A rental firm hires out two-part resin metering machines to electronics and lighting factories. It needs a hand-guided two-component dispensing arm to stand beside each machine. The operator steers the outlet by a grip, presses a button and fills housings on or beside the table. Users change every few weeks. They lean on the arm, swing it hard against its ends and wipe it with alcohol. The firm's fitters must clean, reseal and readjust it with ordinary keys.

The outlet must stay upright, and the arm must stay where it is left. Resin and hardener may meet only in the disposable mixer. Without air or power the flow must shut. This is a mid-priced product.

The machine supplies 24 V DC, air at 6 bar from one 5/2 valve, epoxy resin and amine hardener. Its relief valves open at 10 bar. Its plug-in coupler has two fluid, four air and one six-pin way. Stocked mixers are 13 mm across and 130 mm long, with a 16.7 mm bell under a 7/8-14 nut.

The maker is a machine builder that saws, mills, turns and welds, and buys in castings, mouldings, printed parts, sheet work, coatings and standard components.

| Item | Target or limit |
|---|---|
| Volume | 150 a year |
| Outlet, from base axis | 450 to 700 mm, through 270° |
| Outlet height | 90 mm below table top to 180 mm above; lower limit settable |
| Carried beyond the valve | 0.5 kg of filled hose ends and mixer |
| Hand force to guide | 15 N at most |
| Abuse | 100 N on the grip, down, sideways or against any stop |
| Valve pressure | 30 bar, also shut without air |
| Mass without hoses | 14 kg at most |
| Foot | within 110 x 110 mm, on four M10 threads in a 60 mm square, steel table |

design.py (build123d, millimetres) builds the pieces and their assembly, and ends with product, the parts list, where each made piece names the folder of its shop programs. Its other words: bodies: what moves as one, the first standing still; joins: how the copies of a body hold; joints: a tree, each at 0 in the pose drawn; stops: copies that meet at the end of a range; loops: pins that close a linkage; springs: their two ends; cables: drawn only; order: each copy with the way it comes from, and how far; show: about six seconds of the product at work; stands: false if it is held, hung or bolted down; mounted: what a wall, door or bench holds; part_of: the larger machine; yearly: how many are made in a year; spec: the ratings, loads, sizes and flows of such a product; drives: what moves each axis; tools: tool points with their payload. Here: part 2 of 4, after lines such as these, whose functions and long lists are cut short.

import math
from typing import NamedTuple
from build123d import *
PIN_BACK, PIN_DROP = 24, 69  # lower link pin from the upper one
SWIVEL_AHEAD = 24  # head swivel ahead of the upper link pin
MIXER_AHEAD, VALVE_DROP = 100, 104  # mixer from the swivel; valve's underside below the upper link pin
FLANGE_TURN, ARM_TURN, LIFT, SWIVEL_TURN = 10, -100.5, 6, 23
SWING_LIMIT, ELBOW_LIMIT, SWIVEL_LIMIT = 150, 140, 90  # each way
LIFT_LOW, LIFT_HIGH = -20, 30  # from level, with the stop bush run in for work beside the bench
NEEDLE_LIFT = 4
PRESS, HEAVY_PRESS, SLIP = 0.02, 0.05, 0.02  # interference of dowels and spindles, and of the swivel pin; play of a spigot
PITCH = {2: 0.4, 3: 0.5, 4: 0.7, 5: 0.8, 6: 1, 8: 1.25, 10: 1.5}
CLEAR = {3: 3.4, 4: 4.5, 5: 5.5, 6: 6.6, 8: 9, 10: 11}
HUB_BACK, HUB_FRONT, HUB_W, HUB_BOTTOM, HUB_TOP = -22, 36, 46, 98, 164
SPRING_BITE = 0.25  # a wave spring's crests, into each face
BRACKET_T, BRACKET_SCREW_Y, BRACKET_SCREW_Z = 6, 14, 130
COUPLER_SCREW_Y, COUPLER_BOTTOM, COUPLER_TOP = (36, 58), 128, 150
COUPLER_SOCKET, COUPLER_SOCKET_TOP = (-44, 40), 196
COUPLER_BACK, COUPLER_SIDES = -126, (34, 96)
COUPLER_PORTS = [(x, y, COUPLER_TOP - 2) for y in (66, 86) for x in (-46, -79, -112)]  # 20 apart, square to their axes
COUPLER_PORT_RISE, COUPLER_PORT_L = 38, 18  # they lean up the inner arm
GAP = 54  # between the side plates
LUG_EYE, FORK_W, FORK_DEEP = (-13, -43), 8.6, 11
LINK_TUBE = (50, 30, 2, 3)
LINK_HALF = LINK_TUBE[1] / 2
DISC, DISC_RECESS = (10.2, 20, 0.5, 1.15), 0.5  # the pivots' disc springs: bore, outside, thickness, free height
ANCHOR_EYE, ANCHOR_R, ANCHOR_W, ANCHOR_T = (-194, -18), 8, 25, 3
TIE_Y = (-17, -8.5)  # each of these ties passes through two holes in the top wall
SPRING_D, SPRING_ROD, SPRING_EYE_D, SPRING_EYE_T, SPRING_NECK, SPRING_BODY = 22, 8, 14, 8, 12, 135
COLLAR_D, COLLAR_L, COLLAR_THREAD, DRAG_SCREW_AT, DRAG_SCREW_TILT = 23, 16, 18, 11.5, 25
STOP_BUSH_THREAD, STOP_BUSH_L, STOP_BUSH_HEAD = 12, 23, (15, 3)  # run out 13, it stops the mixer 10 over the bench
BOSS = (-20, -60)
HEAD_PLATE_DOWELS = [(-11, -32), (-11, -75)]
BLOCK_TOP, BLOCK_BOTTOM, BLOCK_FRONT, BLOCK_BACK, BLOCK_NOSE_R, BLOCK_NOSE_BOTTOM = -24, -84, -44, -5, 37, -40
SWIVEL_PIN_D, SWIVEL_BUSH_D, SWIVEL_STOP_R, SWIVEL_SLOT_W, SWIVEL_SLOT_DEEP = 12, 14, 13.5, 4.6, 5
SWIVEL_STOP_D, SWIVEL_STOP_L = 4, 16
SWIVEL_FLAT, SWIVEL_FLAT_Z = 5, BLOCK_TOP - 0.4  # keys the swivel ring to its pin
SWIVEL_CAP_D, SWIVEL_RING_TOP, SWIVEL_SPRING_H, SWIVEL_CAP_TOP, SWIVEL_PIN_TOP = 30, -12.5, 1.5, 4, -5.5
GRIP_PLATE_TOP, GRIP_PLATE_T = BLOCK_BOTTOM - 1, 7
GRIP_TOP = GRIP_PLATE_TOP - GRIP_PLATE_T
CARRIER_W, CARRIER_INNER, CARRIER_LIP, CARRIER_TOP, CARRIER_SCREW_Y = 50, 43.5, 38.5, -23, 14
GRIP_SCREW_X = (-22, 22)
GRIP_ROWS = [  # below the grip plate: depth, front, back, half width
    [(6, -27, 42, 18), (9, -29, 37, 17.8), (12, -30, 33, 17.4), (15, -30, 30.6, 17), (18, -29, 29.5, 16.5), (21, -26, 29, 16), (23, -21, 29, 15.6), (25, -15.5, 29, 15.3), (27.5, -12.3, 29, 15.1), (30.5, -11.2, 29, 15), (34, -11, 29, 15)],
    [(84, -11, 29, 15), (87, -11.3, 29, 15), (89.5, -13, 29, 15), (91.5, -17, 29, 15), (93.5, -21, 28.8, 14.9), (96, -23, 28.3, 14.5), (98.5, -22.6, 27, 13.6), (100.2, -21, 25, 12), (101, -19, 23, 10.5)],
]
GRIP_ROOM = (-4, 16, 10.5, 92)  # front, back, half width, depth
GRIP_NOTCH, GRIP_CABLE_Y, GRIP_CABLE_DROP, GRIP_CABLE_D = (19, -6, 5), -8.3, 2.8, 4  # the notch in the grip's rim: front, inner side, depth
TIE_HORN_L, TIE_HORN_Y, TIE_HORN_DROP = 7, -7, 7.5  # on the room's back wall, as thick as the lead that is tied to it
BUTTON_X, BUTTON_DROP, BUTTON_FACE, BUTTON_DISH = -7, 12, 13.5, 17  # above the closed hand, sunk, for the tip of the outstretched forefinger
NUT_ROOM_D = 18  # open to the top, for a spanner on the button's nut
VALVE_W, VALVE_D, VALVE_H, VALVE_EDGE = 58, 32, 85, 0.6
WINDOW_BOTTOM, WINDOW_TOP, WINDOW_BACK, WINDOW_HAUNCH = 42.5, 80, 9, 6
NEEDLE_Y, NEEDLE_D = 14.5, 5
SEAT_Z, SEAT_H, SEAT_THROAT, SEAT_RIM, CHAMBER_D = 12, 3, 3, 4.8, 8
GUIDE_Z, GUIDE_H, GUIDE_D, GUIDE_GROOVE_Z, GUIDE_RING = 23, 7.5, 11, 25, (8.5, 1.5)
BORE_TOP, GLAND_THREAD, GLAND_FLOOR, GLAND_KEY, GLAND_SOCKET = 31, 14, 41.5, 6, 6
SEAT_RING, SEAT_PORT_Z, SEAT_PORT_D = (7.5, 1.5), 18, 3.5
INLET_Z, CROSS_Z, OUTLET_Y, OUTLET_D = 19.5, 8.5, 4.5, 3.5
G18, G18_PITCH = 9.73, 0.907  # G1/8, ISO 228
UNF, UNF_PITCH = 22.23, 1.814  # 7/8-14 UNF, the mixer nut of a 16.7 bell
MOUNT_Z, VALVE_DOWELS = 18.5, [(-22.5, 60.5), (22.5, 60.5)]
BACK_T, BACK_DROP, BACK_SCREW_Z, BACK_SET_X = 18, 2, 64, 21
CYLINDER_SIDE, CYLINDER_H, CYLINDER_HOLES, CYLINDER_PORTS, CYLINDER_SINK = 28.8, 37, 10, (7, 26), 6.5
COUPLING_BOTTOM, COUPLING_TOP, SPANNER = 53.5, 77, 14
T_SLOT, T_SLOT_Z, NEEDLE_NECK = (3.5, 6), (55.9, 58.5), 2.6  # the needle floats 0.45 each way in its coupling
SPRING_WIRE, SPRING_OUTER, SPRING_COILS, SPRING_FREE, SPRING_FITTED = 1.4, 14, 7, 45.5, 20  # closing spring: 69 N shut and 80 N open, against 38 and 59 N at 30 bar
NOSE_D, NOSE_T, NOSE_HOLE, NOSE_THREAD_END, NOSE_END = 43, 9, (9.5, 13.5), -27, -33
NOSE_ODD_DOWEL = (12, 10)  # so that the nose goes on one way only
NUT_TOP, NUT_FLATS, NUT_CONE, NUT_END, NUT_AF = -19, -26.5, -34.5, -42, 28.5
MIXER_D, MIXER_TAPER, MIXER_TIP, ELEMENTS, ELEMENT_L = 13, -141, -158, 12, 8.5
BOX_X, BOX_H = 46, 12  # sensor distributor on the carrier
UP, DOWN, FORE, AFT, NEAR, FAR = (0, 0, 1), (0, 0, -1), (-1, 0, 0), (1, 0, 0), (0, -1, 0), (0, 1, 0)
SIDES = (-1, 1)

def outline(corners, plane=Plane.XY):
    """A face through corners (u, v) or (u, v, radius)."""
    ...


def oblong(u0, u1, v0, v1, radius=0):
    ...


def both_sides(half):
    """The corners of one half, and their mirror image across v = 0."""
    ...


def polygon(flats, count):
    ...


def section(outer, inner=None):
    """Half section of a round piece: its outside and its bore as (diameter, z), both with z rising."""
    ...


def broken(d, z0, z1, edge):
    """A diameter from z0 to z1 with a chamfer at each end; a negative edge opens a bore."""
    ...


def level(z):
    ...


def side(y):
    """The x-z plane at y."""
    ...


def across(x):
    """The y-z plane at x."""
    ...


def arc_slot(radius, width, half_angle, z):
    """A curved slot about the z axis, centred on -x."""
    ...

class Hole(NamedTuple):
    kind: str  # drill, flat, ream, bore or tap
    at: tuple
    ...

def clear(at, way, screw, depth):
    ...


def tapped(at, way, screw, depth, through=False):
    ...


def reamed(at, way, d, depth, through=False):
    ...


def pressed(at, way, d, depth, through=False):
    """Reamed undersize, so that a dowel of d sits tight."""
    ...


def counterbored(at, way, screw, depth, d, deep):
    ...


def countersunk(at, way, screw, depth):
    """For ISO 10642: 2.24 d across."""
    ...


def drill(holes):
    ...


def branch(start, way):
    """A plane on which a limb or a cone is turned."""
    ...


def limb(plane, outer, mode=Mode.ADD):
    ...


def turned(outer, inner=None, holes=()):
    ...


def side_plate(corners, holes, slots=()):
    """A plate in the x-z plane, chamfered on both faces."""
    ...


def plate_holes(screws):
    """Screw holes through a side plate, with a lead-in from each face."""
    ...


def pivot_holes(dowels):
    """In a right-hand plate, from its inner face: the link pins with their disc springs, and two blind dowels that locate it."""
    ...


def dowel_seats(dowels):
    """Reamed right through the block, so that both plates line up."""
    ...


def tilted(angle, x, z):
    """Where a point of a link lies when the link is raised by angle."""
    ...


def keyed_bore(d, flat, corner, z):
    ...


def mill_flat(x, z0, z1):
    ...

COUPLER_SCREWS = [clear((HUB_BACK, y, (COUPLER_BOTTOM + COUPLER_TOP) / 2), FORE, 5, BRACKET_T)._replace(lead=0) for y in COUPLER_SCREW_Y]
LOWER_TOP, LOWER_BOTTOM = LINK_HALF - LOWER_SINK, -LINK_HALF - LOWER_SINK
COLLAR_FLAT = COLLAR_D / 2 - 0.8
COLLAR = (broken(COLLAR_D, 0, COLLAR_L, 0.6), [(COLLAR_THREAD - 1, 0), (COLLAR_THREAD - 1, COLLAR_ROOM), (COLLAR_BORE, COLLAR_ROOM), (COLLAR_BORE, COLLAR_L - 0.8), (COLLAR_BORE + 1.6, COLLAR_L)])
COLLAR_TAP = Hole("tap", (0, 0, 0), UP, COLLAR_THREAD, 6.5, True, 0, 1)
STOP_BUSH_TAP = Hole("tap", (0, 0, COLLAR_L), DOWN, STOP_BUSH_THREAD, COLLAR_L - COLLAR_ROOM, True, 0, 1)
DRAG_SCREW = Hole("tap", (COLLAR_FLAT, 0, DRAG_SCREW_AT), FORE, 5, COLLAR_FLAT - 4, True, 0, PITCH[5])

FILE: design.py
def make_spring_collar():
    """Screws on the gas spring's nose and carries the stop bush, which a nylon-tipped screw keeps from turning. Nothing touches the rod."""
    with BuildPart() as collar:
        revolve(section(*COLLAR), Axis.Z)
        extrude(outline(oblong(-COLLAR_D, COLLAR_D, -1, COLLAR_L + 1), across(COLLAR_FLAT)), 2, dir=AFT, mode=Mode.SUBTRACT)
        drill([COLLAR_TAP, STOP_BUSH_TAP, DRAG_SCREW])
    return collar.part


STOP_BUSH_BORE, STOP_BUSH_RELIEF = SPRING_ROD + 0.6, 1.5
STOP_BUSH = ([(STOP_BUSH_THREAD - 1.4, -STOP_BUSH_L), (STOP_BUSH_THREAD, 0.7 - STOP_BUSH_L), (STOP_BUSH_THREAD, -STOP_BUSH_RELIEF), (STOP_BUSH_THREAD - 1.4, -STOP_BUSH_RELIEF), (STOP_BUSH_THREAD - 1.4, 0),
              (STOP_BUSH_HEAD[0], 0), (STOP_BUSH_HEAD[0], STOP_BUSH_HEAD[1] - 0.3), (STOP_BUSH_HEAD[0] - 0.6, STOP_BUSH_HEAD[1])], [(STOP_BUSH_BORE, -STOP_BUSH_L), (STOP_BUSH_BORE, STOP_BUSH_HEAD[1])])


def make_stop_bush():
    """The depth stop: it meets the rod buffer, and is run out by its knurled head to keep the mixer off the bench or the work"""
    return turned(*STOP_BUSH)


# ================================================================ head
HEAD_PLATE = [(-36, -36, 6), (-36, -80, 11), (38, -84, 13), (38, -48, 6), (4, 29, 13)]
HEAD_PLATE_HOLES = [*plate_holes([(*BOSS, 8)]), *pivot_holes(HEAD_PLATE_DOWELS)]


def make_right_head_plate():
    return side_plate(HEAD_PLATE, HEAD_PLATE_HOLES)


def make_left_head_plate():
    return mirror(make_right_head_plate(), Plane.XZ)


BLOCK = both_sides([(BLOCK_BACK, GAP / 2), (BLOCK_FRONT + 5, GAP / 2), (BLOCK_FRONT, GAP / 2 - 5)])
BLOCK_NOSE = both_sides([(BLOCK_BACK, GAP / 2), (BLOCK_FRONT + 5, GAP / 2), (-SWIVEL_AHEAD - BLOCK_NOSE_R + 1.5, 10.5, 12)])
SWIVEL_STOP = pressed((-SWIVEL_AHEAD - SWIVEL_STOP_R, 0, BLOCK_BOTTOM), UP, SWIVEL_STOP_D, SWIVEL_STOP_L - SWIVEL_SLOT_DEEP)
BUSH_MOUTH = Hole("flat", (-SWIVEL_AHEAD, 0, BLOCK_TOP - 1.5), DOWN, SWIVEL_BUSH_D, 1, lead=0.6)
BLOCK_HOLES = [reamed((-SWIVEL_AHEAD, 0, BLOCK_BOTTOM), UP, SWIVEL_BUSH_D, BLOCK_TOP - BLOCK_BOTTOM, True)._replace(lead=0.6), Hole("flat", (-SWIVEL_AHEAD, 0, BLOCK_TOP), DOWN, 20.5, 1.5, lead=0), SWIVEL_STOP,
               *(tapped((BOSS[0], s * GAP / 2, BOSS[1]), (0, -s, 0), 8, 15) for s in SIDES), *dowel_seats(HEAD_PLATE_DOWELS)]


def make_swivel_block():
    with BuildPart() as block:
        extrude(outline(BLOCK, level(BLOCK_BOTTOM)), BLOCK_TOP - BLOCK_BOTTOM, dir=UP)
        extrude(outline(BLOCK_NOSE, level(BLOCK_NOSE_BOTTOM)), BLOCK_TOP - BLOCK_NOSE_BOTTOM, dir=UP)
        drill([*BLOCK_HOLES, BUSH_MOUTH])
    return block.part


SWIVEL_PIN = [(17, GRIP_TOP - 3), (18, GRIP_TOP - 2.5), (18, GRIP_TOP), (SWIVEL_PIN_D + HEAVY_PRESS, GRIP_TOP), (SWIVEL_PIN_D + HEAVY_PRESS, GRIP_PLATE_TOP - 0.5), (SWIVEL_PIN_D - 0.03, GRIP_PLATE_TOP - 0.2),
              (SWIVEL_PIN_D - 0.03, SWIVEL_PIN_TOP - 0.6), (SWIVEL_PIN_D - 1.2, SWIVEL_PIN_TOP)]
SWIVEL_PIN_HOLE = tapped((0, 0, SWIVEL_PIN_TOP), DOWN, 6, 15)


def make_swivel_pin():
    with BuildPart() as pin:
        revolve(section(SWIVEL_PIN), Axis.Z)
        mill_flat(SWIVEL_FLAT, SWIVEL_FLAT_Z, SWIVEL_PIN_TOP)
        drill([SWIVEL_PIN_HOLE])
    return pin.part


SWIVEL_RING_BORE, SWIVEL_RING_CORE = SWIVEL_PIN_D + 0.5, 2 * SWIVEL_FLAT - 0.5
SWIVEL_RING = (broken(SWIVEL_CAP_D, BLOCK_TOP, SWIVEL_RING_TOP, 0.6), [(SWIVEL_RING_CORE, BLOCK_TOP), (SWIVEL_RING_CORE, SWIVEL_RING_TOP)])


def swivel_ring_bore(z):
    return keyed_bore(SWIVEL_RING_BORE, SWIVEL_FLAT, 2.2, z)


def make_swivel_ring():
    with BuildPart() as ring:
        revolve(section(*SWIVEL_RING), Axis.Z)
        extrude(swivel_ring_bore(BLOCK_TOP), SWIVEL_RING_TOP - BLOCK_TOP, dir=UP, mode=Mode.SUBTRACT)
    return ring.part


SWIVEL_CAP_BOTTOM, SWIVEL_SCREW_Z = SWIVEL_RING_TOP + SWIVEL_SPRING_H, SWIVEL_CAP_TOP - 6.2
SWIVEL_CAP = (broken(SWIVEL_CAP_D, SWIVEL_CAP_BOTTOM, SWIVEL_CAP_TOP, 0.5),
              [(SWIVEL_PIN_D + 0.7, SWIVEL_CAP_BOTTOM), (SWIVEL_PIN_D + 0.1, SWIVEL_CAP_BOTTOM + 0.3), (SWIVEL_PIN_D + 0.1, SWIVEL_PIN_TOP), (CLEAR[6], SWIVEL_PIN_TOP), (CLEAR[6], SWIVEL_SCREW_Z), (11, SWIVEL_SCREW_Z), (11, SWIVEL_CAP_TOP)])


def make_swivel_cap():
    """Lower than the link's nose by what the nose dips at the lowest lift"""
    return turned(*SWIVEL_CAP)


# The next pieces are drawn about the swivel, with z as in the head.
CARRIER_FRONT = -MIXER_AHEAD + VALVE_D / 2 + BACK_T
CARRIER_MID = (CARRIER_FRONT - CARRIER_INNER) / 2
GRIP_PLATE = both_sides([(29, 14, 4), (5, CARRIER_W / 2, 4), (CARRIER_FRONT, CARRIER_W / 2, 2)])
CARRIER_SCREWS = [clear((CARRIER_MID, s * CARRIER_SCREW_Y, GRIP_TOP), UP, 6, GRIP_PLATE_T) for s in SIDES]
CARRIER_DOWEL = reamed((CARRIER_MID, 0, GRIP_PLATE_TOP), DOWN, 5, GRIP_PLATE_T, True)
GRIP_SCREWS = [countersunk((x, 0, GRIP_PLATE_TOP), DOWN, 4, GRIP_PLATE_T) for x in GRIP_SCREW_X]
GRIP_PLATE_HOLES = [*CARRIER_SCREWS, CARRIER_DOWEL, *GRIP_SCREWS, reamed((0, 0, GRIP_TOP), UP, SWIVEL_PIN_D, GRIP_PLATE_T, True)._replace(lead=0.5)]


def swivel_slot(z):
    return arc_slot(SWIVEL_STOP_R, SWIVEL_SLOT_W, SWIVEL_LIMIT - math.degrees((SWIVEL_SLOT_W - SWIVEL_STOP_D) / 2 / SWIVEL_STOP_R), z)


def make_grip_plate():
    with BuildPart() as plate:
        extrude(outline(GRIP_PLATE, level(GRIP_TOP)), GRIP_PLATE_T, dir=UP)
        extrude(swivel_slot(GRIP_PLATE_TOP), SWIVEL_SLOT_DEEP, dir=DOWN, mode=Mode.SUBTRACT)
        drill(GRIP_PLATE_HOLES)
    return plate.part


def grip_section(depth, front, back, half):
    return outline(oblong(front, back, -half, half, 0.86 * half), level(GRIP_TOP - depth))


GRIP_INSERTS = [Hole("flat", (x, 0, GRIP_TOP), DOWN, 5, 11, lead=0.4) for x in GRIP_SCREW_X]  # the hole that the insert's maker asks for; the knurl stands beyond it
BUTTON_PANEL = BUTTON_FACE - GRIP_ROOM[2]
BUTTON_HOLE = Hole("drill", (BUTTON_X, BUTTON_FACE, GRIP_TOP - BUTTON_DROP), NEAR, 12.3, BUTTON_PANEL + 1, True, 0)
GRIP_HOLES = [*GRIP_INSERTS, BUTTON_HOLE, Hole("flat", (0, 0, GRIP_TOP), DOWN, 19, 4, lead=0), Hole("flat", BUTTON_HOLE.at, FAR, BUTTON_DISH, 6, lead=0),
              Hole("flat", (BUTTON_X, GRIP_ROOM[2], GRIP_TOP - BUTTON_DROP), NEAR, NUT_ROOM_D, 2 * GRIP_ROOM[2], lead=0)]


def make_grip():
    head, heel = GRIP_ROWS
    with BuildPart() as grip:
        extrude(grip_section(*head[0]), head[0][0], dir=UP)
        loft([grip_section(*row) for row in head])
        extrude(grip_section(*head[-1]), heel[0][0] - head[-1][0], dir=DOWN)
        loft([grip_section(*row) for row in heel])
        front, back, half, deep = GRIP_ROOM
        for corners, depth in ((oblong(front, back, -half, half, 2), deep), (oblong(BUTTON_X - NUT_ROOM_D / 2, BUTTON_X + NUT_ROOM_D / 2, -half, half), BUTTON_DROP),
                               (oblong(GRIP_NOTCH[0], 50, -25, GRIP_NOTCH[1]), GRIP_NOTCH[2]), (oblong(front, 25, -half, GRIP_NOTCH[1]), GRIP_NOTCH[2])):
            extrude(outline(corners, level(GRIP_TOP)), depth, dir=DOWN, mode=Mode.SUBTRACT)
        drill(GRIP_HOLES)
        limb(branch((back, TIE_HORN_Y, GRIP_TOP - TIE_HORN_DROP), FORE), [(GRIP_CABLE_D, -1), (GRIP_CABLE_D, TIE_HORN_L - 0.5), (GRIP_CABLE_D - 1, TIE_HORN_L)])
    return grip.part


CARRIER = [(CARRIER_FRONT, GRIP_PLATE_TOP), (-CARRIER_INNER, GRIP_PLATE_TOP), (-CARRIER_INNER, BLOCK_NOSE_BOTTOM), (-CARRIER_LIP, BLOCK_NOSE_BOTTOM), (-CARRIER_LIP, CARRIER_TOP), (CARRIER_FRONT, CARRIER_TOP)]
CARRIER_SEAM = oblong(CARRIER_FRONT - 5, -CARRIER_LIP + 5, BLOCK_NOSE_BOTTOM - 4, BLOCK_NOSE_BOTTOM)  # a shallow groove in each side
CARRIER_SEAM_DEEP = 1.5
BOX_SCREW_Y = 11
CARRIER_HOLES = [*(tapped((CARRIER_MID, s * CARRIER_SCREW_Y, GRIP_PLATE_TOP), UP, 6, 11) for s in SIDES), pressed((CARRIER_MID, 0, GRIP_PLATE_TOP), UP, 5, 9),
                 *(tapped((CARRIER_FRONT, s * CARRIER_SCREW_Y, BACK_SCREW_Z - VALVE_DROP), AFT, 6, 15) for s in SIDES), pressed((CARRIER_FRONT, 0, BACK_SCREW_Z - VALVE_DROP), AFT, 5, 8),
                 *(tapped((BOX_X - MIXER_AHEAD, s * BOX_SCREW_Y, CARRIER_TOP), DOWN, 3, 8) for s in SIDES), Hole("drill", (-51, -CARRIER_W / 2, -66), FAR, 8, CARRIER_W, True)]


def make_carrier():
    with BuildPart() as carrier:
        extrude(outline(CARRIER, side(0)), CARRIER_W / 2, both=True)
        for s in SIDES:
            extrude(outline(CARRIER_SEAM, side(s * CARRIER_W / 2)), CARRIER_SEAM_DEEP, dir=(0, -s, 0), mode=Mode.SUBTRACT)
        drill(CARRIER_HOLES)
    return carrier.part


# ================================================================ valve
BACK_FACE = VALVE_D / 2
BACK_PLATE = oblong(BACK_FACE, BACK_FACE + BACK_T, -BACK_DROP, VALVE_H - BACK_DROP)
BACK_SCREWS = [counterbored((BACK_FACE, s * CARRIER_SCREW_Y, BACK_SCREW_Z), AFT, 6, BACK_T, 11, 6.5) for s in SIDES]
BACK_SET = tapped((BACK_SET_X, -VALVE_W / 2, VALVE_DOWELS[0][1]), FAR, 4, 6.8)
BACK_HOLES = [*BACK_SCREWS[0], *BACK_SCREWS[1], tapped((BACK_FACE, 0, MOUNT_Z), AFT, 5, 11), *(pressed((BACK_FACE, y, z), AFT, 4, 11) for y, z in VALVE_DOWELS), reamed((BACK_FACE + BACK_T, 0, BACK_SCREW_Z), FORE, 5, 8), BACK_SET]


def make_back_plate():
    with BuildPart() as plate:
        extrude(outline(BACK_PLATE, side(0)), VALVE_W / 2, both=True)
        drill(BACK_HOLES)
    return plate.part


VALVE_OUTLINE = oblong(-VALVE_D / 2, VALVE_D / 2, -VALVE_W / 2, VALVE_W / 2)
WINDOW = [(-VALVE_D, WINDOW_BOTTOM), (WINDOW_BACK, WINDOW_BOTTOM), (WINDOW_BACK, WINDOW_TOP - WINDOW_HAUNCH), (WINDOW_BACK - WINDOW_HAUNCH, WINDOW_TOP), (-VALVE_D, WINDOW_TOP)]
MOUNT_SCREW = counterbored((-VALVE_D / 2, 0, MOUNT_Z), AFT, 5, VALVE_D, 9, 5.5)
CYLINDER_SCREWS = [(sx * CYLINDER_HOLES, s * NEEDLE_Y + sy * CYLINDER_HOLES) for s in SIDES for sx in SIDES for sy in SIDES]
NOSE_SCREWS = [(s * NOSE_HOLE[0], -s * NOSE_HOLE[1]) for s in SIDES]
NOSE_DOWELS = [(-NOSE_HOLE[0], -NOSE_HOLE[1]), NOSE_ODD_DOWEL]
PLUG_HOLES = [Hole("tap", (0, s * VALVE_W / 2, CROSS_Z), (0, -s, 0), 5, 6.5, False, 0.3, PITCH[5], VALVE_W / 2 - OUTLET_Y + OUTLET_D / 2) for s in SIDES]
INLET_HOLES = [Hole("tap", (0, s * VALVE_W / 2, INLET_Z), (0, -s, 0), G18, 8.5, False, 0.3, G18_PITCH, VALVE_W / 2 - NEEDLE_Y) for s in SIDES]
CONE = math.tan(math.radians(30))
BORE_MOUTH, THREAD_MOUTH = GUIDE_D + 0.9, GLAND_THREAD + 0.4  # 30 degree lead-ins: the O-ring passes the thread untouched and is eased into its reamed bore
MOUTHS = [((0, s * NEEDLE_Y, z), d) for z, d in ((GLAND_FLOOR, THREAD_MOUTH), (BORE_TOP, BORE_MOUTH)) for s in SIDES]
VALVE_HOLES = [  # each fluid: inlet, needle chamber, seat, cross drilling, outlet
    *(hole for y in (-NEEDLE_Y, NEEDLE_Y) for hole in (
        Hole("flat", (0, y, VALVE_H), DOWN, 17, VALVE_H - GLAND_FLOOR),
        Hole("tap", (0, y, GLAND_FLOOR), DOWN, GLAND_THREAD, GLAND_FLOOR - BORE_TOP - 1.5, False, 0, 1, GLAND_FLOOR - BORE_TOP),
        Hole("ream", (0, y, BORE_TOP), DOWN, GUIDE_D, BORE_TOP - SEAT_Z - 0.5, False, 0, core=BORE_TOP - SEAT_Z),
        Hole("flat", (0, y, SEAT_Z), DOWN, 5.5, SEAT_Z - CROSS_Z + 2.5, lead=0))),
    *INLET_HOLES, *PLUG_HOLES, *(Hole("drill", (0, s * OUTLET_Y, 0), UP, OUTLET_D, CROSS_Z, lead=0) for s in SIDES), *MOUNT_SCREW,
    *(tapped((x, y, VALVE_H), DOWN, 3, 5.5, x < 0) for x, y in CYLINDER_SCREWS), *(tapped((x, y, 0), UP, 4, 8.5) for x, y in NOSE_SCREWS),
    *(reamed((x, y, 0), UP, 3, 5) for x, y in NOSE_DOWELS), *(reamed((BACK_FACE, y, z), FORE, 4, 4.5) for y, z in VALVE_DOWELS),
]


def make_valve_body():
    with BuildPart() as body:
        extrude(outline(VALVE_OUTLINE), VALVE_H, dir=UP)
        chamfer(body.edges().filter_by(Axis.Z).group_by(Axis.X)[0], VALVE_EDGE)
        extrude(outline(WINDOW, side(0)), VALVE_W, both=True, mode=Mode.SUBTRACT)
        drill(VALVE_HOLES)
        for at, d in MOUTHS:
            limb(branch(at, DOWN), [(d, 0), (d - 2, 1 / CONE)], Mode.SUBTRACT)
    return body.part


SEAT_TOP = SEAT_Z + SEAT_H
O_RING, O_RING_DEEP = (4, 1.5), 1.2
SEAT = ([(SEAT_RING[0] - 0.1, SEAT_Z), (SEAT_RING[0] - 0.1, SEAT_Z + O_RING_DEEP), *broken(GUIDE_D - 0.1, SEAT_Z + O_RING_DEEP, GUIDE_Z, 0.1)],
        [(SEAT_THROAT, SEAT_Z), (SEAT_THROAT, SEAT_TOP - (SEAT_RIM - SEAT_THROAT) / 2 / CONE), (SEAT_RIM, SEAT_TOP), (CHAMBER_D, SEAT_TOP), (CHAMBER_D, GUIDE_Z)])
SEAT_PORTS = [Hole("drill", tuple(Vector(0, 0, SEAT_PORT_Z) - Vector(way) * GUIDE_D / 2), way, SEAT_PORT_D, GUIDE_D, True, 0) for way in (FORE, NEAR)]


def make_valve_seat():
    """A cage that the guide holds down on its O-ring; however it is turned, a port faces the inlet. A hook in a port draws it out."""
    return turned(*SEAT, SEAT_PORTS)


GUIDE_TOP, SEAL_CORD, SEAL_ROOM = GUIDE_Z + GUIDE_H, 1.5, 2.1
SEAL_ROOM_D = NEEDLE_D + 2 * SEAL_CORD - 0.5
GUIDE_GROOVE_D, GUIDE_RIM = GUIDE_D - 2 * O_RING_DEEP, broken(GUIDE_D - 0.1, GUIDE_Z, GUIDE_TOP, 0.3)
GUIDE = ([*GUIDE_RIM[:2], (GUIDE_D - 0.1, GUIDE_GROOVE_Z), (GUIDE_GROOVE_D, GUIDE_GROOVE_Z), (GUIDE_GROOVE_D, GUIDE_GROOVE_Z + SEAL_ROOM), (GUIDE_D - 0.1, GUIDE_GROOVE_Z + SEAL_ROOM), *GUIDE_RIM[2:]],
         [(NEEDLE_D + 0.1, GUIDE_Z), (NEEDLE_D + 0.1, GUIDE_TOP - SEAL_ROOM), (SEAL_ROOM_D, GUIDE_TOP - SEAL_ROOM), (SEAL_ROOM_D, GUIDE_TOP)])


def make_needle_guide():
    """Slides into the reamed bore, with one O-ring on the bore and one on the needle; neither needs a clamping force."""
    return turned(*GUIDE)


HEX_BAR = 16  # the hexagons' corners are turned off
GLAND_HEX, GLAND_TOP = (46.5, 50.5), COUPLING_BOTTOM - 1
GLAND_THREAD_Z = (BORE_TOP + 3, GLAND_FLOOR - 2)
GLAND_NOSE, GLAND_ROOT, GLAND_NECK = GUIDE_D - 0.4, GLAND_THREAD - 1.6, SPANNER - 0.4
GLAND = ([(GLAND_NOSE, GUIDE_TOP), (GLAND_NOSE, GLAND_THREAD_Z[0] - 0.8), (GLAND_ROOT, GLAND_THREAD_Z[0] - 0.8), (GLAND_THREAD, GLAND_THREAD_Z[0]), (GLAND_THREAD, GLAND_THREAD_Z[1]), (GLAND_ROOT, GLAND_THREAD_Z[1]), (GLAND_ROOT, GLAND_FLOOR),
          (HEX_BAR, GLAND_FLOOR), (HEX_BAR, GLAND_HEX[0] - 1), (GLAND_NECK, GLAND_HEX[0] - 1), (GLAND_NECK, GLAND_HEX[0]), (HEX_BAR, GLAND_HEX[0]), (HEX_BAR, GLAND_HEX[1] - 0.6), (SPANNER - 0.2, GLAND_HEX[1]), (9, GLAND_HEX[1]), (9, GLAND_TOP)],
         [(NEEDLE_D + 0.3, GUIDE_TOP), (NEEDLE_D + 0.3, GLAND_TOP - GLAND_SOCKET - 1.5), (GLAND_KEY + 0.1, GLAND_TOP - GLAND_SOCKET - 1.5), (GLAND_KEY + 0.1, GLAND_TOP)])


def with_flats(outer, inner, holes, flats, count):
    with BuildPart() as part:
        revolve(section(outer, inner), Axis.Z)
        extrude(outline(polygon(flats, count), level(outer[0][1])), outer[-1][1] - outer[0][1], dir=UP, mode=Mode.INTERSECT)
        drill(holes)
    return part.part

def make_gland_nut():
    """Its flange seats on the body, so the plastic parts take none of its torque. A straight key drives it from above, before the needle goes in."""
    with BuildPart() as nut:
        revolve(section(*GLAND), Axis.Z)
        with BuildSketch(level(GLAND_HEX[0])):
            Circle(HEX_BAR)
            RegularPolygon(SPANNER / 2, 6, major_radius=False, mode=Mode.SUBTRACT)
        extrude(amount=GLAND_HEX[1] - GLAND_HEX[0], mode=Mode.SUBTRACT)
        extrude(outline(polygon(GLAND_KEY, 6), level(GLAND_TOP)), GLAND_SOCKET, dir=DOWN, mode=Mode.SUBTRACT)
    return nut.part


STUD_L, RELIEF = 8, 1.5


def stud(z):
    """An M4 stud with its relief, standing on z."""
    return [(3, z), (3, z + RELIEF), (4, z + RELIEF), (4, z + STUD_L - 0.5), (3, z + STUD_L)]


NEEDLE_NECK_Z = (COUPLING_BOTTOM - 0.5, T_SLOT_Z[0] + 0.1)
NEEDLE = [(2, SEAT_TOP - (SEAT_RIM - 2) / 2 / CONE), (NEEDLE_D, SEAT_TOP + (NEEDLE_D - SEAT_RIM) / 2 / CONE), (NEEDLE_D, NEEDLE_NECK_Z[0]), *((NEEDLE_NECK, z) for z in NEEDLE_NECK_Z),
          (NEEDLE_D, NEEDLE_NECK_Z[1]), (NEEDLE_D, T_SLOT_Z[1] - 0.4), (NEEDLE_D - 0.8, T_SLOT_Z[1])]


def make_needle():
    return turned(NEEDLE)


COUPLING_HEX = (COUPLING_BOTTOM, COUPLING_BOTTOM + 12)
COUPLING = [(SPANNER - 1, COUPLING_HEX[0]), (HEX_BAR, COUPLING_HEX[0] + 0.9), (HEX_BAR, COUPLING_HEX[1] - 0.9), (13.6, COUPLING_HEX[1]), (13.6, COUPLING_HEX[1] + 2.5), (12.4, COUPLING_HEX[1] + 2.5), (12.4, COUPLING_TOP - 3),
            (13.6, COUPLING_TOP - 3), (13.6, COUPLING_TOP), *stud(COUPLING_TOP)]
NEEDLE_WAY = oblong(-T_SLOT[0] / 2, T_SLOT[0] / 2, -T_SLOT[0] / 2, HEX_BAR, 1.7)
NOTCH_W, NOTCH_R, NOTCH_DEEP = 1.5, 6.8, 2  # four in the top ring, for a hook spanner
NOTCHES = [Hole("flat", tuple(Vector(NOTCH_R, 0, COUPLING_TOP).rotate(Axis.Z, 90 * k)), DOWN, NOTCH_W, NOTCH_DEEP, lead=0) for k in range(4)]


def make_coupling():
    """The needle hangs by its head in a T-slot that opens to the back, and is guided by the valve alone."""
    with BuildPart() as coupling:
        add(with_flats(COUPLING, None, NOTCHES, SPANNER, 6))
        extrude(outline(NEEDLE_WAY, level(COUPLING_BOTTOM)), T_SLOT_Z[1] - COUPLING_BOTTOM, dir=UP, mode=Mode.SUBTRACT)
        with BuildSketch(level(T_SLOT_Z[0])):
            SlotCenterPoint((0, HEX_BAR / 2), (0, 0), T_SLOT[1])
        extrude(amount=T_SLOT_Z[1] - T_SLOT_Z[0], mode=Mode.SUBTRACT)
    return coupling.part


def make_closing_spring():
    """Lies on the piston and shuts the valve when the air is gone."""
    return make_ring(SPRING_OUTER - 2 * SPRING_WIRE, SPRING_OUTER, SPRING_FITTED)


BELL = 16.7  # inlet of a disposable mixer
NOSE = [(BELL - 3.1, NOSE_END), (BELL - 0.1, NOSE_END + 1.5), (BELL - 0.1, NOSE_THREAD_END), (UNF - 2.4, NOSE_THREAD_END), (UNF, NOSE_THREAD_END + 1.2), (UNF, -NOSE_T - 3), (UNF - 2.6, -NOSE_T - 3), (UNF - 2.6, -NOSE_T), (NOSE_D - 1.2, -NOSE_T), (NOSE_D, 0.6 - NOSE_T), (NOSE_D, 0)]
NOSE_HOLES = [*(hole for s in SIDES for hole in (Hole("flat", (0, s * OUTLET_Y, 0), DOWN, O_RING[0] + 2 * O_RING[1], O_RING_DEEP, lead=0), Hole("drill", (0, s * OUTLET_Y, 0), DOWN, OUTLET_D, -NOSE_END, True, 0))),
              *(clear((x, y, 0), DOWN, 4, NOSE_T) for x, y in NOSE_SCREWS), *(pressed((x, y, 0), DOWN, 3, 5) for x, y in NOSE_DOWELS)]


def make_outlet_nose():
    with BuildPart() as nose:
        revolve(section(NOSE), Axis.Z)
        extrude(outline(oblong(-VALVE_D / 2, VALVE_D / 2, -NOSE_D, NOSE_D)), -NOSE_END, dir=DOWN, mode=Mode.INTERSECT)
        drill(NOSE_HOLES)
    return nose.part


NUT_CORE = 20.4
NUT = ([(19.5, NUT_END), (NUT_AF, NUT_CONE), (30.6, NUT_CONE + 0.9), (30.6, NUT_FLATS - 0.7), (NUT_AF - 0.3, NUT_FLATS), (NUT_AF - 0.3, NUT_TOP - 0.6), (NUT_AF - 1.5, NUT_TOP)],
       [(MIXER_D + 0.4, NUT_END), (MIXER_D + 0.4, NOSE_END - 1.95), (NUT_CORE, NOSE_END + 1.55), (NUT_CORE, NUT_TOP - 1), (NUT_CORE + 2, NUT_TOP)])
NUT_TAP = Hole("tap", (0, 0, NUT_TOP), DOWN, UNF, 9.5, True, 0, UNF_PITCH)


def make_mixer_nut():
    return with_flats(*NUT, [NUT_TAP], NUT_AF, 8)


# ================================================================ bought parts
def keyed(outer, key, deep):
    """A turned screw with a hexagon socket in its top."""
    with BuildPart() as screw:
        revolve(section(outer), Axis.Z)
        extrude(outline(polygon(key, 6), level(outer[-1][1])), deep, dir=DOWN, mode=Mode.SUBTRACT)
    return screw.part


def shank(d, length, top=0):
    return [(d - 1.2 * min(PITCH[d], 1), -length), (d, 0.6 * min(PITCH[d], 1) - length), (d, top)]


def make_cap_screw(d, length):
    head, key = {3: (5.5, 2.5), 4: (7, 3), 5: (8.5, 4), 6: (10, 5), 8: (13, 6), 10: (16, 8)}[d]
    return keyed([*shank(d, length), (head, 0), (head, 0.9 * d), (head - 0.18 * d, d)], key, 0.55 * d)


def make_button_screw(d, length):
    head, high, key = {4: (7.6, 2.2, 2.5), 6: (10.5, 3.3, 4), 8: (14, 4.4, 5), 10: (17.5, 5.5, 6)}[d]
    with BuildPart() as screw:
        with BuildSketch(Plane.XZ):
            with BuildLine():
                rim = Polyline((0.27 * head, high), (0, high), (0, -length), *[(w / 2, z) for w, z in shank(d, length)], (head / 2, 0), (head / 2, 0.15 * high))
                ThreePointArc(rim @ 1, (0.41 * head, 0.66 * high), rim @ 0)
            make_face()
        revolve(axis=Axis.Z)
        extrude(outline(polygon(key, 6), level(high)), 0.62 * high, dir=DOWN, mode=Mode.SUBTRACT)
    return screw.part


def make_countersunk_screw(d, length):
    return keyed([*shank(d, length, -0.62 * d), (2.24 * d, 0)], {4: 2.5, 8: 5}[d], 0.45 * d)


def make_set_screw(d, length):
    return keyed(shank(d, length), 0.9 if d == 2 else d / 2, min(2.3, 0.6 * d))


SHOULDER_SCREW_D = 8  # shoulder diameter, h8
SHOULDER_SCREW_L = 16  # shoulder length, +0.25 / 0
SHOULDER_SCREW_M = 6  # thread, major diameter
SHOULDER_SCREW_PITCH = 1  # thread pitch
SHOULDER_SCREW_B = 11  # thread length below the shoulder, neck included
SHOULDER_SCREW_NECK = 4.58  # neck diameter between thread and shoulder
SHOULDER_SCREW_NECKW = 2.6  # neck length, without thread
SHOULDER_SCREW_RELIEF = 2  # grinding relief under the head, where the shoulder doesn't guide
SHOULDER_SCREW_HEAD = 13  # head diameter
SHOULDER_SCREW_K = 5.5  # head height
SHOULDER_SCREW_HEX = 4  # hexagon socket, across flats
SHOULDER_SCREW_SOCKET = 3.3  # socket depth


def make_shoulder_screw_screw():
    down = (Align.CENTER, Align.CENTER, Align.MAX)
    with BuildPart() as screw:
        with Locations((0, 0, SHOULDER_SCREW_L + SHOULDER_SCREW_K)):
            Cylinder(SHOULDER_SCREW_HEAD / 2, SHOULDER_SCREW_K, align=down)
        chamfer(screw.edges().group_by(Axis.Z)[-1], 0.04 * SHOULDER_SCREW_HEAD)
        with BuildSketch(Plane.XY.offset(SHOULDER_SCREW_L + SHOULDER_SCREW_K)):
            RegularPolygon(SHOULDER_SCREW_HEX / 2, 6, major_radius=False)
        extrude(amount=-SHOULDER_SCREW_SOCKET, mode=Mode.SUBTRACT)
        with Locations((0, 0, SHOULDER_SCREW_L)):
            Cylinder(0.47 * SHOULDER_SCREW_D, SHOULDER_SCREW_RELIEF, align=down)
        with Locations((0, 0, SHOULDER_SCREW_L - SHOULDER_SCREW_RELIEF)):
            Cylinder(SHOULDER_SCREW_D / 2, SHOULDER_SCREW_L - SHOULDER_SCREW_RELIEF, align=down)  # the ground shoulder
        chamfer(screw.edges().group_by(Axis.Z)[0], 0.03 * SHOULDER_SCREW_D)
        Cylinder(SHOULDER_SCREW_NECK / 2, SHOULDER_SCREW_NECKW, align=down)
        with Locations((0, 0, -SHOULDER_SCREW_NECKW)):
            Cylinder(SHOULDER_SCREW_M / 2, SHOULDER_SCREW_B - SHOULDER_SCREW_NECKW, align=down)  # the thread, at its major diameter
        chamfer(screw.edges().group_by(Axis.Z)[0], 0.6 * SHOULDER_SCREW_PITCH)
    return screw.part


def hexagon(flats, z0, z1):
    """Outside of a hexagon's turned blank."""
    return [(flats, z0), (1.155 * flats, z0 + 0.05 * flats), (1.155 * flats, z1 - 0.05 * flats), (flats, z1)]


def make_lock_nut():
    return with_flats(hexagon(8, 0, 4.7), [(5, 0), (5, 4.7)], [], 8, 6)


def make_ring(bore, d, high):
    return turned([(d, 0), (d, high)], [(bore, 0), (bore, high)])


def make_insert():
    return turned([(5, -8), (5, 0)], [(4, -8), (4, 0)])


WASHER_T, SPINDLE_WASHER = 1.6, (10.5, 28, 4)  # that one bridges the bore of the neck's eye


def make_dowel(d, length):
    return turned(broken(d, 0, length, d / 10))


def bearing_split(bearing):
    return bearing[0] + 0.32 * (bearing[1] - bearing[0])


def make_inner_ring(bearing):
    return turned([(bearing_split(bearing), 0), (bearing_split(bearing), bearing[2])], broken(bearing[0], 0, bearing[2], -0.3))


def make_outer_ring(bearing):
    return turned(broken(bearing[1], 0, bearing[2], 0.3), [(bearing_split(bearing) + 0.5, 0), (bearing_split(bearing) + 0.5, bearing[2])])


def make_flanged_bush(bore, flange, length):
    return turned([(bore + 1.6, 1 - length), (bore + 2, 1.6 - length), (bore + 2, 0), (flange, 0), (flange, 1)], [(bore, 1 - length), (bore, 0.4), (bore + 1.2, 1)])


def make_wave_spring(bore, d, thick, high, waves=3):
    wave = (high + 2 * SPRING_BITE - thick) / 2
    rims = [Edge.make_spline([(r * math.cos(a), r * math.sin(a), wave - SPRING_BITE + wave * math.cos(waves * a)) for a in (math.radians(10 * k) for k in range(36))], periodic=True) for r in (bore / 2, d / 2)]
    with BuildPart() as spring:
        extrude(Face.make_surface_from_curves(*rims), thick, dir=UP)
    return spring.part


def make_disc_spring():
    bore, d, thick, high = DISC
    with BuildPart() as disc:
        revolve(outline([(d / 2, 0), (d / 2, thick), (bore / 2, high), (bore / 2, high - thick)], Plane.XZ), Axis.Z)
    return disc.part


def make_o_ring(bore, cord):
    with BuildPart() as ring:
        Torus((bore + cord) / 2, cord / 2)
    return ring.part


# At the lowest lift the rod buffer takes the load; the tall buffer meets the link at the highest.
RIVET_NUT_HEAD, TALL_STUD = 1, 12
TALL_BUFFER_H = PIN_DROP * math.cos(math.radians(LIFT_HIGH)) - PIN_BACK * math.sin(math.radians(LIFT_HIGH)) - LINK_HALF - LOWER_TOP - RIVET_NUT_HEAD


def make_tall_buffer():
    return turned([*shank(4, TALL_STUD), (15, 0), (12, TALL_BUFFER_H - 1), (10, TALL_BUFFER_H)])


def make_rivet_nut():
    return turned([(5.1, -10), (5.9, -9.6), (5.9, -LINK_TUBE[2] - 1), (6, -LINK_TUBE[2]), (6, 0), (9, 0), (9, RIVET_NUT_HEAD)], [(4, -10), (4, -5.5), (4.7, -5.5), (4.7, RIVET_NUT_HEAD)])


def spring_length(angle):
    return math.dist(LUG_EYE, tilted(angle, *ANCHOR_EYE))


SPRING_L, SPRING_OUT, SPRING_STROKE = spring_length(LIFT), 215, 55
SPRING_END = SPRING_NECK + SPRING_BODY - COLLAR_L  # where the collar seats
SPRING_NOSE = 5.5


def spring_eye(z, way):
    """A flat eye at z on a pin along y, its neck pointing along way."""
    extrude(outline(oblong(-5, 5, z, z + way * SPRING_NECK), side(0)), SPRING_EYE_T / 2, both=True)
    with Locations(Location((0, 0, z), (90, 0, 0))):
        Cylinder(SPRING_EYE_D / 2, SPRING_EYE_T)
        Cylinder(4.05, SPRING_EYE_T, mode=Mode.SUBTRACT)


def make_gas_spring_tube():
    with BuildPart() as tube:
        revolve(section([(SPRING_D, SPRING_NECK), (SPRING_D, SPRING_END), (COLLAR_THREAD, SPRING_END), (COLLAR_THREAD, SPRING_END + SPRING_NOSE)]), Axis.Z)
        fillet(tube.edges().sort_by(Axis.Z)[0], 3)
        drill([Hole("flat", (0, 0, SPRING_END + SPRING_NOSE), DOWN, d, deep, lead=0) for d, deep in ((SPRING_ROD + 0.1, SPRING_END - SPRING_NECK), (STOP_BUSH_THREAD + 0.5, STOP_BUSH_L - COLLAR_L + SPRING_NOSE + 0.5))])
        spring_eye(0, 1)
    return tube.part


ROD_SHOULDER, ROD_BUFFER_D, ROD_BUFFER_T = -SPRING_NECK - WASHER_T, 18, 4.5
EYE_HOLE = Hole("tap", (0, 0, -SPRING_NECK), UP, 6, 6.5, True, 0, PITCH[6])


def make_gas_spring_rod():
    """About its eye."""
    return turned([(SPRING_ROD, SPRING_NECK + SPRING_NOSE + SPRING_STROKE - SPRING_OUT), (SPRING_ROD, ROD_SHOULDER), (EYE_HOLE.d, ROD_SHOULDER), (EYE_HOLE.d, EYE_HOLE.d - SPRING_NECK)])


def make_gas_spring_eye():
    with BuildPart() as eye:
        spring_eye(0, -1)
        drill([EYE_HOLE])
    return eye.part


PISTON, PISTON_STUB, STUB_D = (8, 15), 20, 10.6  # above the cylinder's foot, valve shut
COVER_Z, SPRING_ROOF = 31, PISTON[1] + SPRING_FITTED
COVER_TAP = Hole("tap", (0, 0, CYLINDER_H), DOWN, 18, CYLINDER_H - COVER_Z, True, 0, 1)
REED_D, REED_X, REED_Y, REED_L = 4, 2.4 - CYLINDER_SIDE / 2, 4.5, 19
REED_SCREW = Hole("tap", (REED_X - 1, REED_Y, REED_L - 3), AFT, 2, REED_D, True, 0, 0.4)


def make_cylinder_body():
    half = CYLINDER_SIDE / 2
    with BuildPart() as body:
        extrude(outline(oblong(-half, half, -half, half, 3.5)), CYLINDER_H, dir=UP)
        with BuildSketch():  # sensor grooves
            with GridLocations(8, CYLINDER_SIDE, 2, 2):
                Rectangle(3.8, 4.4)
            with Locations((-half, REED_Y)):
                Rectangle(4, 3.2)
            with Locations((REED_X, REED_Y)):
                Circle(REED_D / 2)
            with Locations((-half, -2.5)):
                Rectangle(5, 2.4)
        extrude(amount=CYLINDER_H, mode=Mode.SUBTRACT)
        revolve(section([(8.1, 0), (8.1, 5), (12, 5), (12, PISTON[0] - 1), (16, PISTON[0] - 1), (16, CYLINDER_H)]), Axis.Z, mode=Mode.SUBTRACT)
        drill([COVER_TAP])
        drill([hole for z in CYLINDER_PORTS for hole in (Hole("flat", (half, 0, z), FORE, 5, 4.5, lead=0), Hole("flat", (half, 0, z), FORE, 1.8, half - 5, lead=0))])
        drill([hole for sx in SIDES for sy in SIDES for hole in counterbored((sx * CYLINDER_HOLES, sy * CYLINDER_HOLES, CYLINDER_H), DOWN, 3, CYLINDER_H, 6, CYLINDER_SINK)])
    return body.part


def make_cylinder_cover():
    """Screws in on its own seal; it seats the closing spring, and its boss ends the stroke."""
    with BuildPart() as cover:
        revolve(section([(STUB_D, PISTON_STUB + NEEDLE_LIFT), (STUB_D, SPRING_ROOF), (SPRING_OUTER + 0.5, SPRING_ROOF), (SPRING_OUTER + 0.5, COVER_Z), (COVER_TAP.d, COVER_Z), (COVER_TAP.d, CYLINDER_H)]), Axis.Z)
        extrude(outline(polygon(5, 6), level(CYLINDER_H)), 4, dir=DOWN, mode=Mode.SUBTRACT)
    return cover.part


ROD_END = COUPLING_TOP - VALVE_H
ROD_HOLE = Hole("tap", (0, 0, ROD_END), UP, 4, 10, True, 0, PITCH[4])


def make_cylinder_rod():
    """With its piston, the piston's seal and its magnet."""
    return turned([(8, ROD_END), (8, PISTON[0]), (15.6, PISTON[0]), (15.6, PISTON[0] + 2), (15.95, PISTON[0] + 2), (15.95, PISTON[1] - 2), (15.6, PISTON[1] - 2), (15.6, PISTON[1]), (STUB_D, PISTON[1]), (STUB_D, PISTON_STUB)], holes=[ROD_HOLE])


def make_reed_switch():
    with BuildPart() as switch:
        with BuildSketch():
            with Locations((REED_X, REED_Y)):
                Circle(REED_D / 2 - 0.02)
                Rectangle(REED_X + CYLINDER_SIDE / 2, 3, align=(Align.MAX, Align.CENTER))
        extrude(amount=REED_L)
        drill([REED_SCREW._replace(at=(-CYLINDER_SIDE / 2, *REED_SCREW.at[1:]), depth=REED_D + 1)])
    return switch.part


def nut_on(plane, flats, z0, z1):
    add(with_flats(hexagon(flats, z0, z1), None, [], flats, 6).moved(plane.location))


AIR_TUBE, AIR_KNEE, AIR_REACH, AIR_WAY = 8, 7.5, 15, Vector(1, 0, 1).normalized()


def make_air_fitting():
    """The thread points to -x, the tube leaves back and up."""
    stud_plane, tube_plane = branch((0, 0, 0), AFT), branch((AIR_KNEE, 0, 0), AIR_WAY)
    with BuildPart() as fitting:
        limb(stud_plane, [(5, -4), (5, 0), (8, 0), (8, AIR_KNEE)])
        nut_on(stud_plane, 9, 0, 3)
        limb(tube_plane, [(5, -3), (11, 0), (12.6, 3), (12.6, AIR_REACH - 3), (10, AIR_REACH - 3), (10, AIR_REACH - 1.5), (12, AIR_REACH - 1.5), (12, AIR_REACH)])
        limb(stud_plane, [(2.5, -4), (2.5, AIR_KNEE + 1)], Mode.SUBTRACT)
        limb(tube_plane, [(4, -1), (4, 3), (AIR_TUBE + 0.1, 3), (AIR_TUBE + 0.1, AIR_REACH)], Mode.SUBTRACT)
    return fitting.part


def make_air_union():
    return turned([(11, -10), (13, -9), (13, -6.5), (11.5, -6.5), (11.5, -5.5), (15, -5), (15, -0.5), (14, 0), (15, 0.5), (15, 5), (11.5, 5.5), (11.5, 6.5), (13, 6.5), (13, 9), (11, 10)], [(AIR_TUBE + 0.1, -10), (AIR_TUBE + 0.1, 10)],
                  [Hole("flat", (7.5, 0, 0), FORE, 2.5, 2, lead=0)])


def make_hardener_fitting():
    """Compression fitting; its hexagon seats on z = 0."""
    with BuildPart() as fitting:
        revolve(section([(G18 - 1, -7), (G18, -6.5), (G18, 0), (12, 0), (12, 26), (13, 26), (13, 30.5), (12, 31)]), Axis.Z)
        for z0, z1 in ((0, 6), (6.6, 14.5), (15.1, 25.5)):
            nut_on(Plane.XY, SPANNER, z0, z1)
        revolve(section([(4.5, -7), (4.5, 20), (TAIL_D, 20), (TAIL_D, 31)]), Axis.Z, mode=Mode.SUBTRACT)
    return fitting.part


TAIL_D, HARDENER_HOSE = 6, 9
TAIL_START, TAIL_KNEE, TAIL_WAY = Vector(0, -VALVE_W / 2 - 20, INLET_Z), Vector(0, -77, INLET_Z), Vector(0.62, -0.38, 0.69).normalized()
FERRULE = (19, 49)  # from the knee
TAIL_END = TAIL_KNEE + TAIL_WAY * FERRULE[1]


def make_hose_tail():
    """The bent tube and crimped ferrule of the steel-braided hose, in the valve's frame."""
    plane = branch(TAIL_KNEE, TAIL_WAY)
    with BuildPart() as tail:
        with BuildLine() as way:
            FilletPolyline(TAIL_START, TAIL_KNEE, TAIL_KNEE + TAIL_WAY * (FERRULE[0] + 1), radius=17)
        with BuildSketch(branch(TAIL_START, NEAR)):
            Circle(TAIL_D / 2)
        sweep(path=way.line)
        nut_on(plane, 11, FERRULE[0], FERRULE[0] + 5)
        limb(plane, [(10.6, FERRULE[0] + 4), (10.6, FERRULE[0] + 5), (12, FERRULE[0] + 5), (13, FERRULE[0] + 10), (14, FERRULE[0] + 10.5), (14, FERRULE[0] + 16), (13, FERRULE[0] + 16.5),
                     (13, FERRULE[1] - 8), (10.6, FERRULE[1] - 7), (10.6, FERRULE[1])])
        limb(plane, [(4, FERRULE[0] + 0.5), (4, FERRULE[1] - 10), (HARDENER_HOSE, FERRULE[1] - 10), (HARDENER_HOSE, FERRULE[1])], Mode.SUBTRACT)
        with BuildSketch(branch(TAIL_START, NEAR)):
            Circle(1.9)
        sweep(path=way.line, mode=Mode.SUBTRACT)
    return tail.part


RESIN_HOSE, RESIN_KNEE, RESIN_WAY = 22, Vector(0, VALVE_W / 2 + 18, INLET_Z), Vector(math.sin(math.radians(20)), 0, math.cos(math.radians(20)))
CUFF = (30, 74)  # from the knee


def make_resin_elbow():
    """Swivel elbow with its union nut, in the valve's frame."""
    stud_plane, hose_plane = branch((0, VALVE_W / 2, INLET_Z), FAR), branch(RESIN_KNEE, RESIN_WAY)
    reach = RESIN_KNEE.Y - VALVE_W / 2
    with BuildPart() as elbow:
        limb(stud_plane, [(G18 - 1, -7), (G18, -6.5), (G18, 0), (13, 0), (13, reach + 4), (11, reach + 7), (6, reach + 8.5)])
        nut_on(stud_plane, 15, 0, 8)
        nut_on(stud_plane, 16, 9, reach + 4)
        limb(hose_plane, [(10, 0), (10, 23), (9, 24), (9, CUFF[0] + 6)])
        nut_on(hose_plane, SPANNER, 12, 22)
        limb(stud_plane, [(5, -7), (5, reach + 3)], Mode.SUBTRACT)
        limb(hose_plane, [(4.6, 0), (4.6, CUFF[0] + 6)], Mode.SUBTRACT)
    return elbow.part


def make_hose_cuff():
    return turned([(14, CUFF[0]), (24, CUFF[0] + 3), (29, CUFF[0] + 9), (28, CUFF[0] + 14), (RESIN_HOSE + 2, CUFF[1])], [(9, CUFF[0]), (9, CUFF[0] + 8), (RESIN_HOSE, CUFF[0] + 14), (RESIN_HOSE, CUFF[1])])


MIXER_BORE = 10


def make_mixer_tube():
    return turned([(5, MIXER_TIP), (9.4, MIXER_TAPER - 5.5), (10, MIXER_TAPER - 5.5), (MIXER_D - 1, MIXER_TAPER - 1), (MIXER_D, MIXER_TAPER), (MIXER_D, NOSE_END - 2.15), (19.3, NOSE_END + 1), (19.3, NOSE_THREAD_END - 0.5)],
                  [(3.1, MIXER_TIP), (7.4, MIXER_TAPER - 5.5), (MIXER_BORE, MIXER_TAPER), (MIXER_BORE, NOSE_END - 1.8), (BELL, NOSE_END + 1.55), (BELL, NOSE_THREAD_END - 0.5)])


def make_mixer_elements():
    """Half turns of ribbon, left and right by turns, each square to the last."""
    with BuildPart() as chain:
        for k in range(ELEMENTS):
            z = MIXER_TAPER + k * ELEMENT_L
            blade = outline(oblong(-4.9, 4.9, -0.5, 0.5), level(z).rotated((0, 0, 90 * k)))
            add(Solid.extrude_linear_with_rotation(blade, (0, 0, z), (0, 0, ELEMENT_L), 180 * (-1) ** k))
    return chain.part


PANEL_PUSH_BUTTON_BARREL = 12  # barrel thread, major diameter
PANEL_PUSH_BUTTON_HEAD = 14  # head diameter
PANEL_PUSH_BUTTON_HEAD_H = 1.5  # head height
PANEL_PUSH_BUTTON_BUTTON = 9  # button diameter
PANEL_PUSH_BUTTON_RAISE = 0.3  # how far the button stands above the head
PANEL_PUSH_BUTTON_TRAVEL = 1.5  # button travel
PANEL_PUSH_BUTTON_THREAD_L = 12  # threaded length behind the panel's front
PANEL_PUSH_BUTTON_DEPTH = 18  # depth behind the panel's front, without the tabs
PANEL_PUSH_BUTTON_TABS = [[-2.5, 0], [2.5, 0]]  # tabs' places, x and y
PANEL_PUSH_BUTTON_TAB_L = 5  # tab length
PANEL_PUSH_BUTTON_NUT = 14  # nut across flats
PANEL_PUSH_BUTTON_PANEL = 2  # panel thickness for which the nut is drawn
PANEL_PUSH_BUTTON_RING = []  # diameter of the light ring, on lit sizes


def make_panel_push_button_body():
    with BuildPart() as body:
        with Locations((0, 0, PANEL_PUSH_BUTTON_HEAD_H / 2)):
            Cylinder(PANEL_PUSH_BUTTON_HEAD / 2, PANEL_PUSH_BUTTON_HEAD_H)
        chamfer(body.edges().sort_by(Axis.Z)[-1], 0.8)
        with Locations((0, 0, -PANEL_PUSH_BUTTON_THREAD_L / 2)):
            Cylinder(PANEL_PUSH_BUTTON_BARREL / 2, PANEL_PUSH_BUTTON_THREAD_L)
        with Locations((0, 0, -PANEL_PUSH_BUTTON_DEPTH / 2)):
            Cylinder(PANEL_PUSH_BUTTON_BARREL / 2 - 1, PANEL_PUSH_BUTTON_DEPTH)  # plastic switch block
        with Locations(*[(x, y, -PANEL_PUSH_BUTTON_DEPTH - PANEL_PUSH_BUTTON_TAB_L / 2) for x, y in PANEL_PUSH_BUTTON_TABS]):
            Box(0.5, 2.2 if PANEL_PUSH_BUTTON_BARREL < 14 else 2.8, PANEL_PUSH_BUTTON_TAB_L)
        with Locations(*[Location((x, y, -PANEL_PUSH_BUTTON_DEPTH - PANEL_PUSH_BUTTON_TAB_L + 2), (0, 90, 0)) for x, y in PANEL_PUSH_BUTTON_TABS]):
            Cylinder(0.6, 1, mode=Mode.SUBTRACT)
        for ring in PANEL_PUSH_BUTTON_RING:  # light ring round the button
            with Locations((0, 0, PANEL_PUSH_BUTTON_HEAD_H)):
                Cylinder(ring / 2, 0.5, mode=Mode.SUBTRACT)
        with Locations((0, 0, PANEL_PUSH_BUTTON_HEAD_H - 2.6 - PANEL_PUSH_BUTTON_TRAVEL)):
            Cylinder(PANEL_PUSH_BUTTON_BUTTON / 2 + 0.1, 9, align=(Align.CENTER, Align.CENTER, Align.MIN), mode=Mode.SUBTRACT)
    return body.part


def make_panel_push_button_button():
    with BuildPart() as button:
        with Locations((0, 0, PANEL_PUSH_BUTTON_HEAD_H - 2.5)):
            Cylinder(PANEL_PUSH_BUTTON_BUTTON / 2, 2.5 + PANEL_PUSH_BUTTON_RAISE, align=(Align.CENTER, Align.CENTER, Align.MIN))
        fillet(button.edges().sort_by(Axis.Z)[-1], 0.25)
    return button.part


def make_panel_push_button_nut():
    with BuildPart() as nut:
        with BuildSketch(Plane.XY.offset(-PANEL_PUSH_BUTTON_PANEL)):
            RegularPolygon(PANEL_PUSH_BUTTON_NUT / 2, 6, major_radius=False)
            Circle(PANEL_PUSH_BUTTON_BARREL / 2 + 0.04, mode=Mode.SUBTRACT)
        extrude(amount=-3)
    return nut.part


BOX_Z = CARRIER_TOP + VALVE_DROP


def make_distributor():
    """Joins the two reed switches and the button to one cable, in the valve's frame."""
    with BuildPart() as box:
        extrude(outline(oblong(BOX_X - 9, BOX_X + 9, -16, 16, 3), level(BOX_Z)), BOX_H, dir=UP)
        fillet(box.faces().sort_by(Axis.Z)[-1].edges(), 2)
        drill([hole for s in SIDES for hole in counterbored((BOX_X, s * BOX_SCREW_Y, BOX_Z + BOX_H), DOWN, 3, BOX_H, 6, 3)])
    return box.part


COUPLER_HOLES = [Hole("tap", (HUB_BACK - BRACKET_T, *h.at[1:]), FORE, 5, 12, True, 0, PITCH[5]) for h in COUPLER_SCREWS]


PORT_WAY = Vector(AFT).rotate(Axis.Y, -COUPLER_PORT_RISE)
RESIN_PORT_L = 14
RESIN_PORT = (-80, 46.5, COUPLER_TOP + RESIN_PORT_L)
MACHINE_PORTS = [(COUPLER_SIDES[0] + 8.5 + 7.5 * k, (COUPLER_BOTTOM + COUPLER_TOP) / 2 + 4.5 * (-1) ** k) for k in range(7)]


def make_multi_coupler():
    """The lines end here. The machine's half plugs on from behind and is locked by the round knob; its bundle hangs in a loop from above the swing's axis."""
    with BuildPart() as coupler:
        extrude(outline(oblong(COUPLER_BACK, HUB_BACK - BRACKET_T, *COUPLER_SIDES, 4), level(COUPLER_BOTTOM)), COUPLER_TOP - COUPLER_BOTTOM, dir=UP)
        limb(branch((*COUPLER_SOCKET, 0), UP), [(30, COUPLER_BOTTOM), (30, 181), (28.5, 182), (30, 183), (30, COUPLER_SOCKET_TOP - 1.5), (27, COUPLER_SOCKET_TOP)])
        limb(branch(RESIN_PORT, UP), [(RESIN_HOSE + 2, -RESIN_PORT_L), (RESIN_HOSE + 2, 0)])
        for port in COUPLER_PORTS:
            limb(branch(port, PORT_WAY), [(13, -3), (13, COUPLER_PORT_L)])
        drill([*COUPLER_HOLES, *(Hole("flat", (COUPLER_BACK, y, z), AFT, 7, 10) for y, z in MACHINE_PORTS)])
    return coupler.part


TIE_W, TIE_T, SIGNAL_CABLE = 4, 1.3, 10
LANES = {  # across the upper link: y, z, diameter
    "open near": (TIE_Y[0], LINK_HALF + TIE_T + AIR_TUBE / 2, AIR_TUBE), "open far": (TIE_Y[1], LINK_HALF + TIE_T + AIR_TUBE / 2, AIR_TUBE), "shut far": (-18.2, 28.5, AIR_TUBE), "shut near": (-9.5, 32, AIR_TUBE),
    "hardener": (-18, 37, HARDENER_HOSE), "signal": (1.5, 24, SIGNAL_CABLE), "resin": (-1, 46, RESIN_HOSE)}
SMALL_TIE_X, SMALL_LANES = -405, [(-48, 21.5, AIR_TUBE), (-40.5, 27, SIGNAL_CABLE), (-48, 32.5, AIR_TUBE)]  # in the bow that the swivel takes up
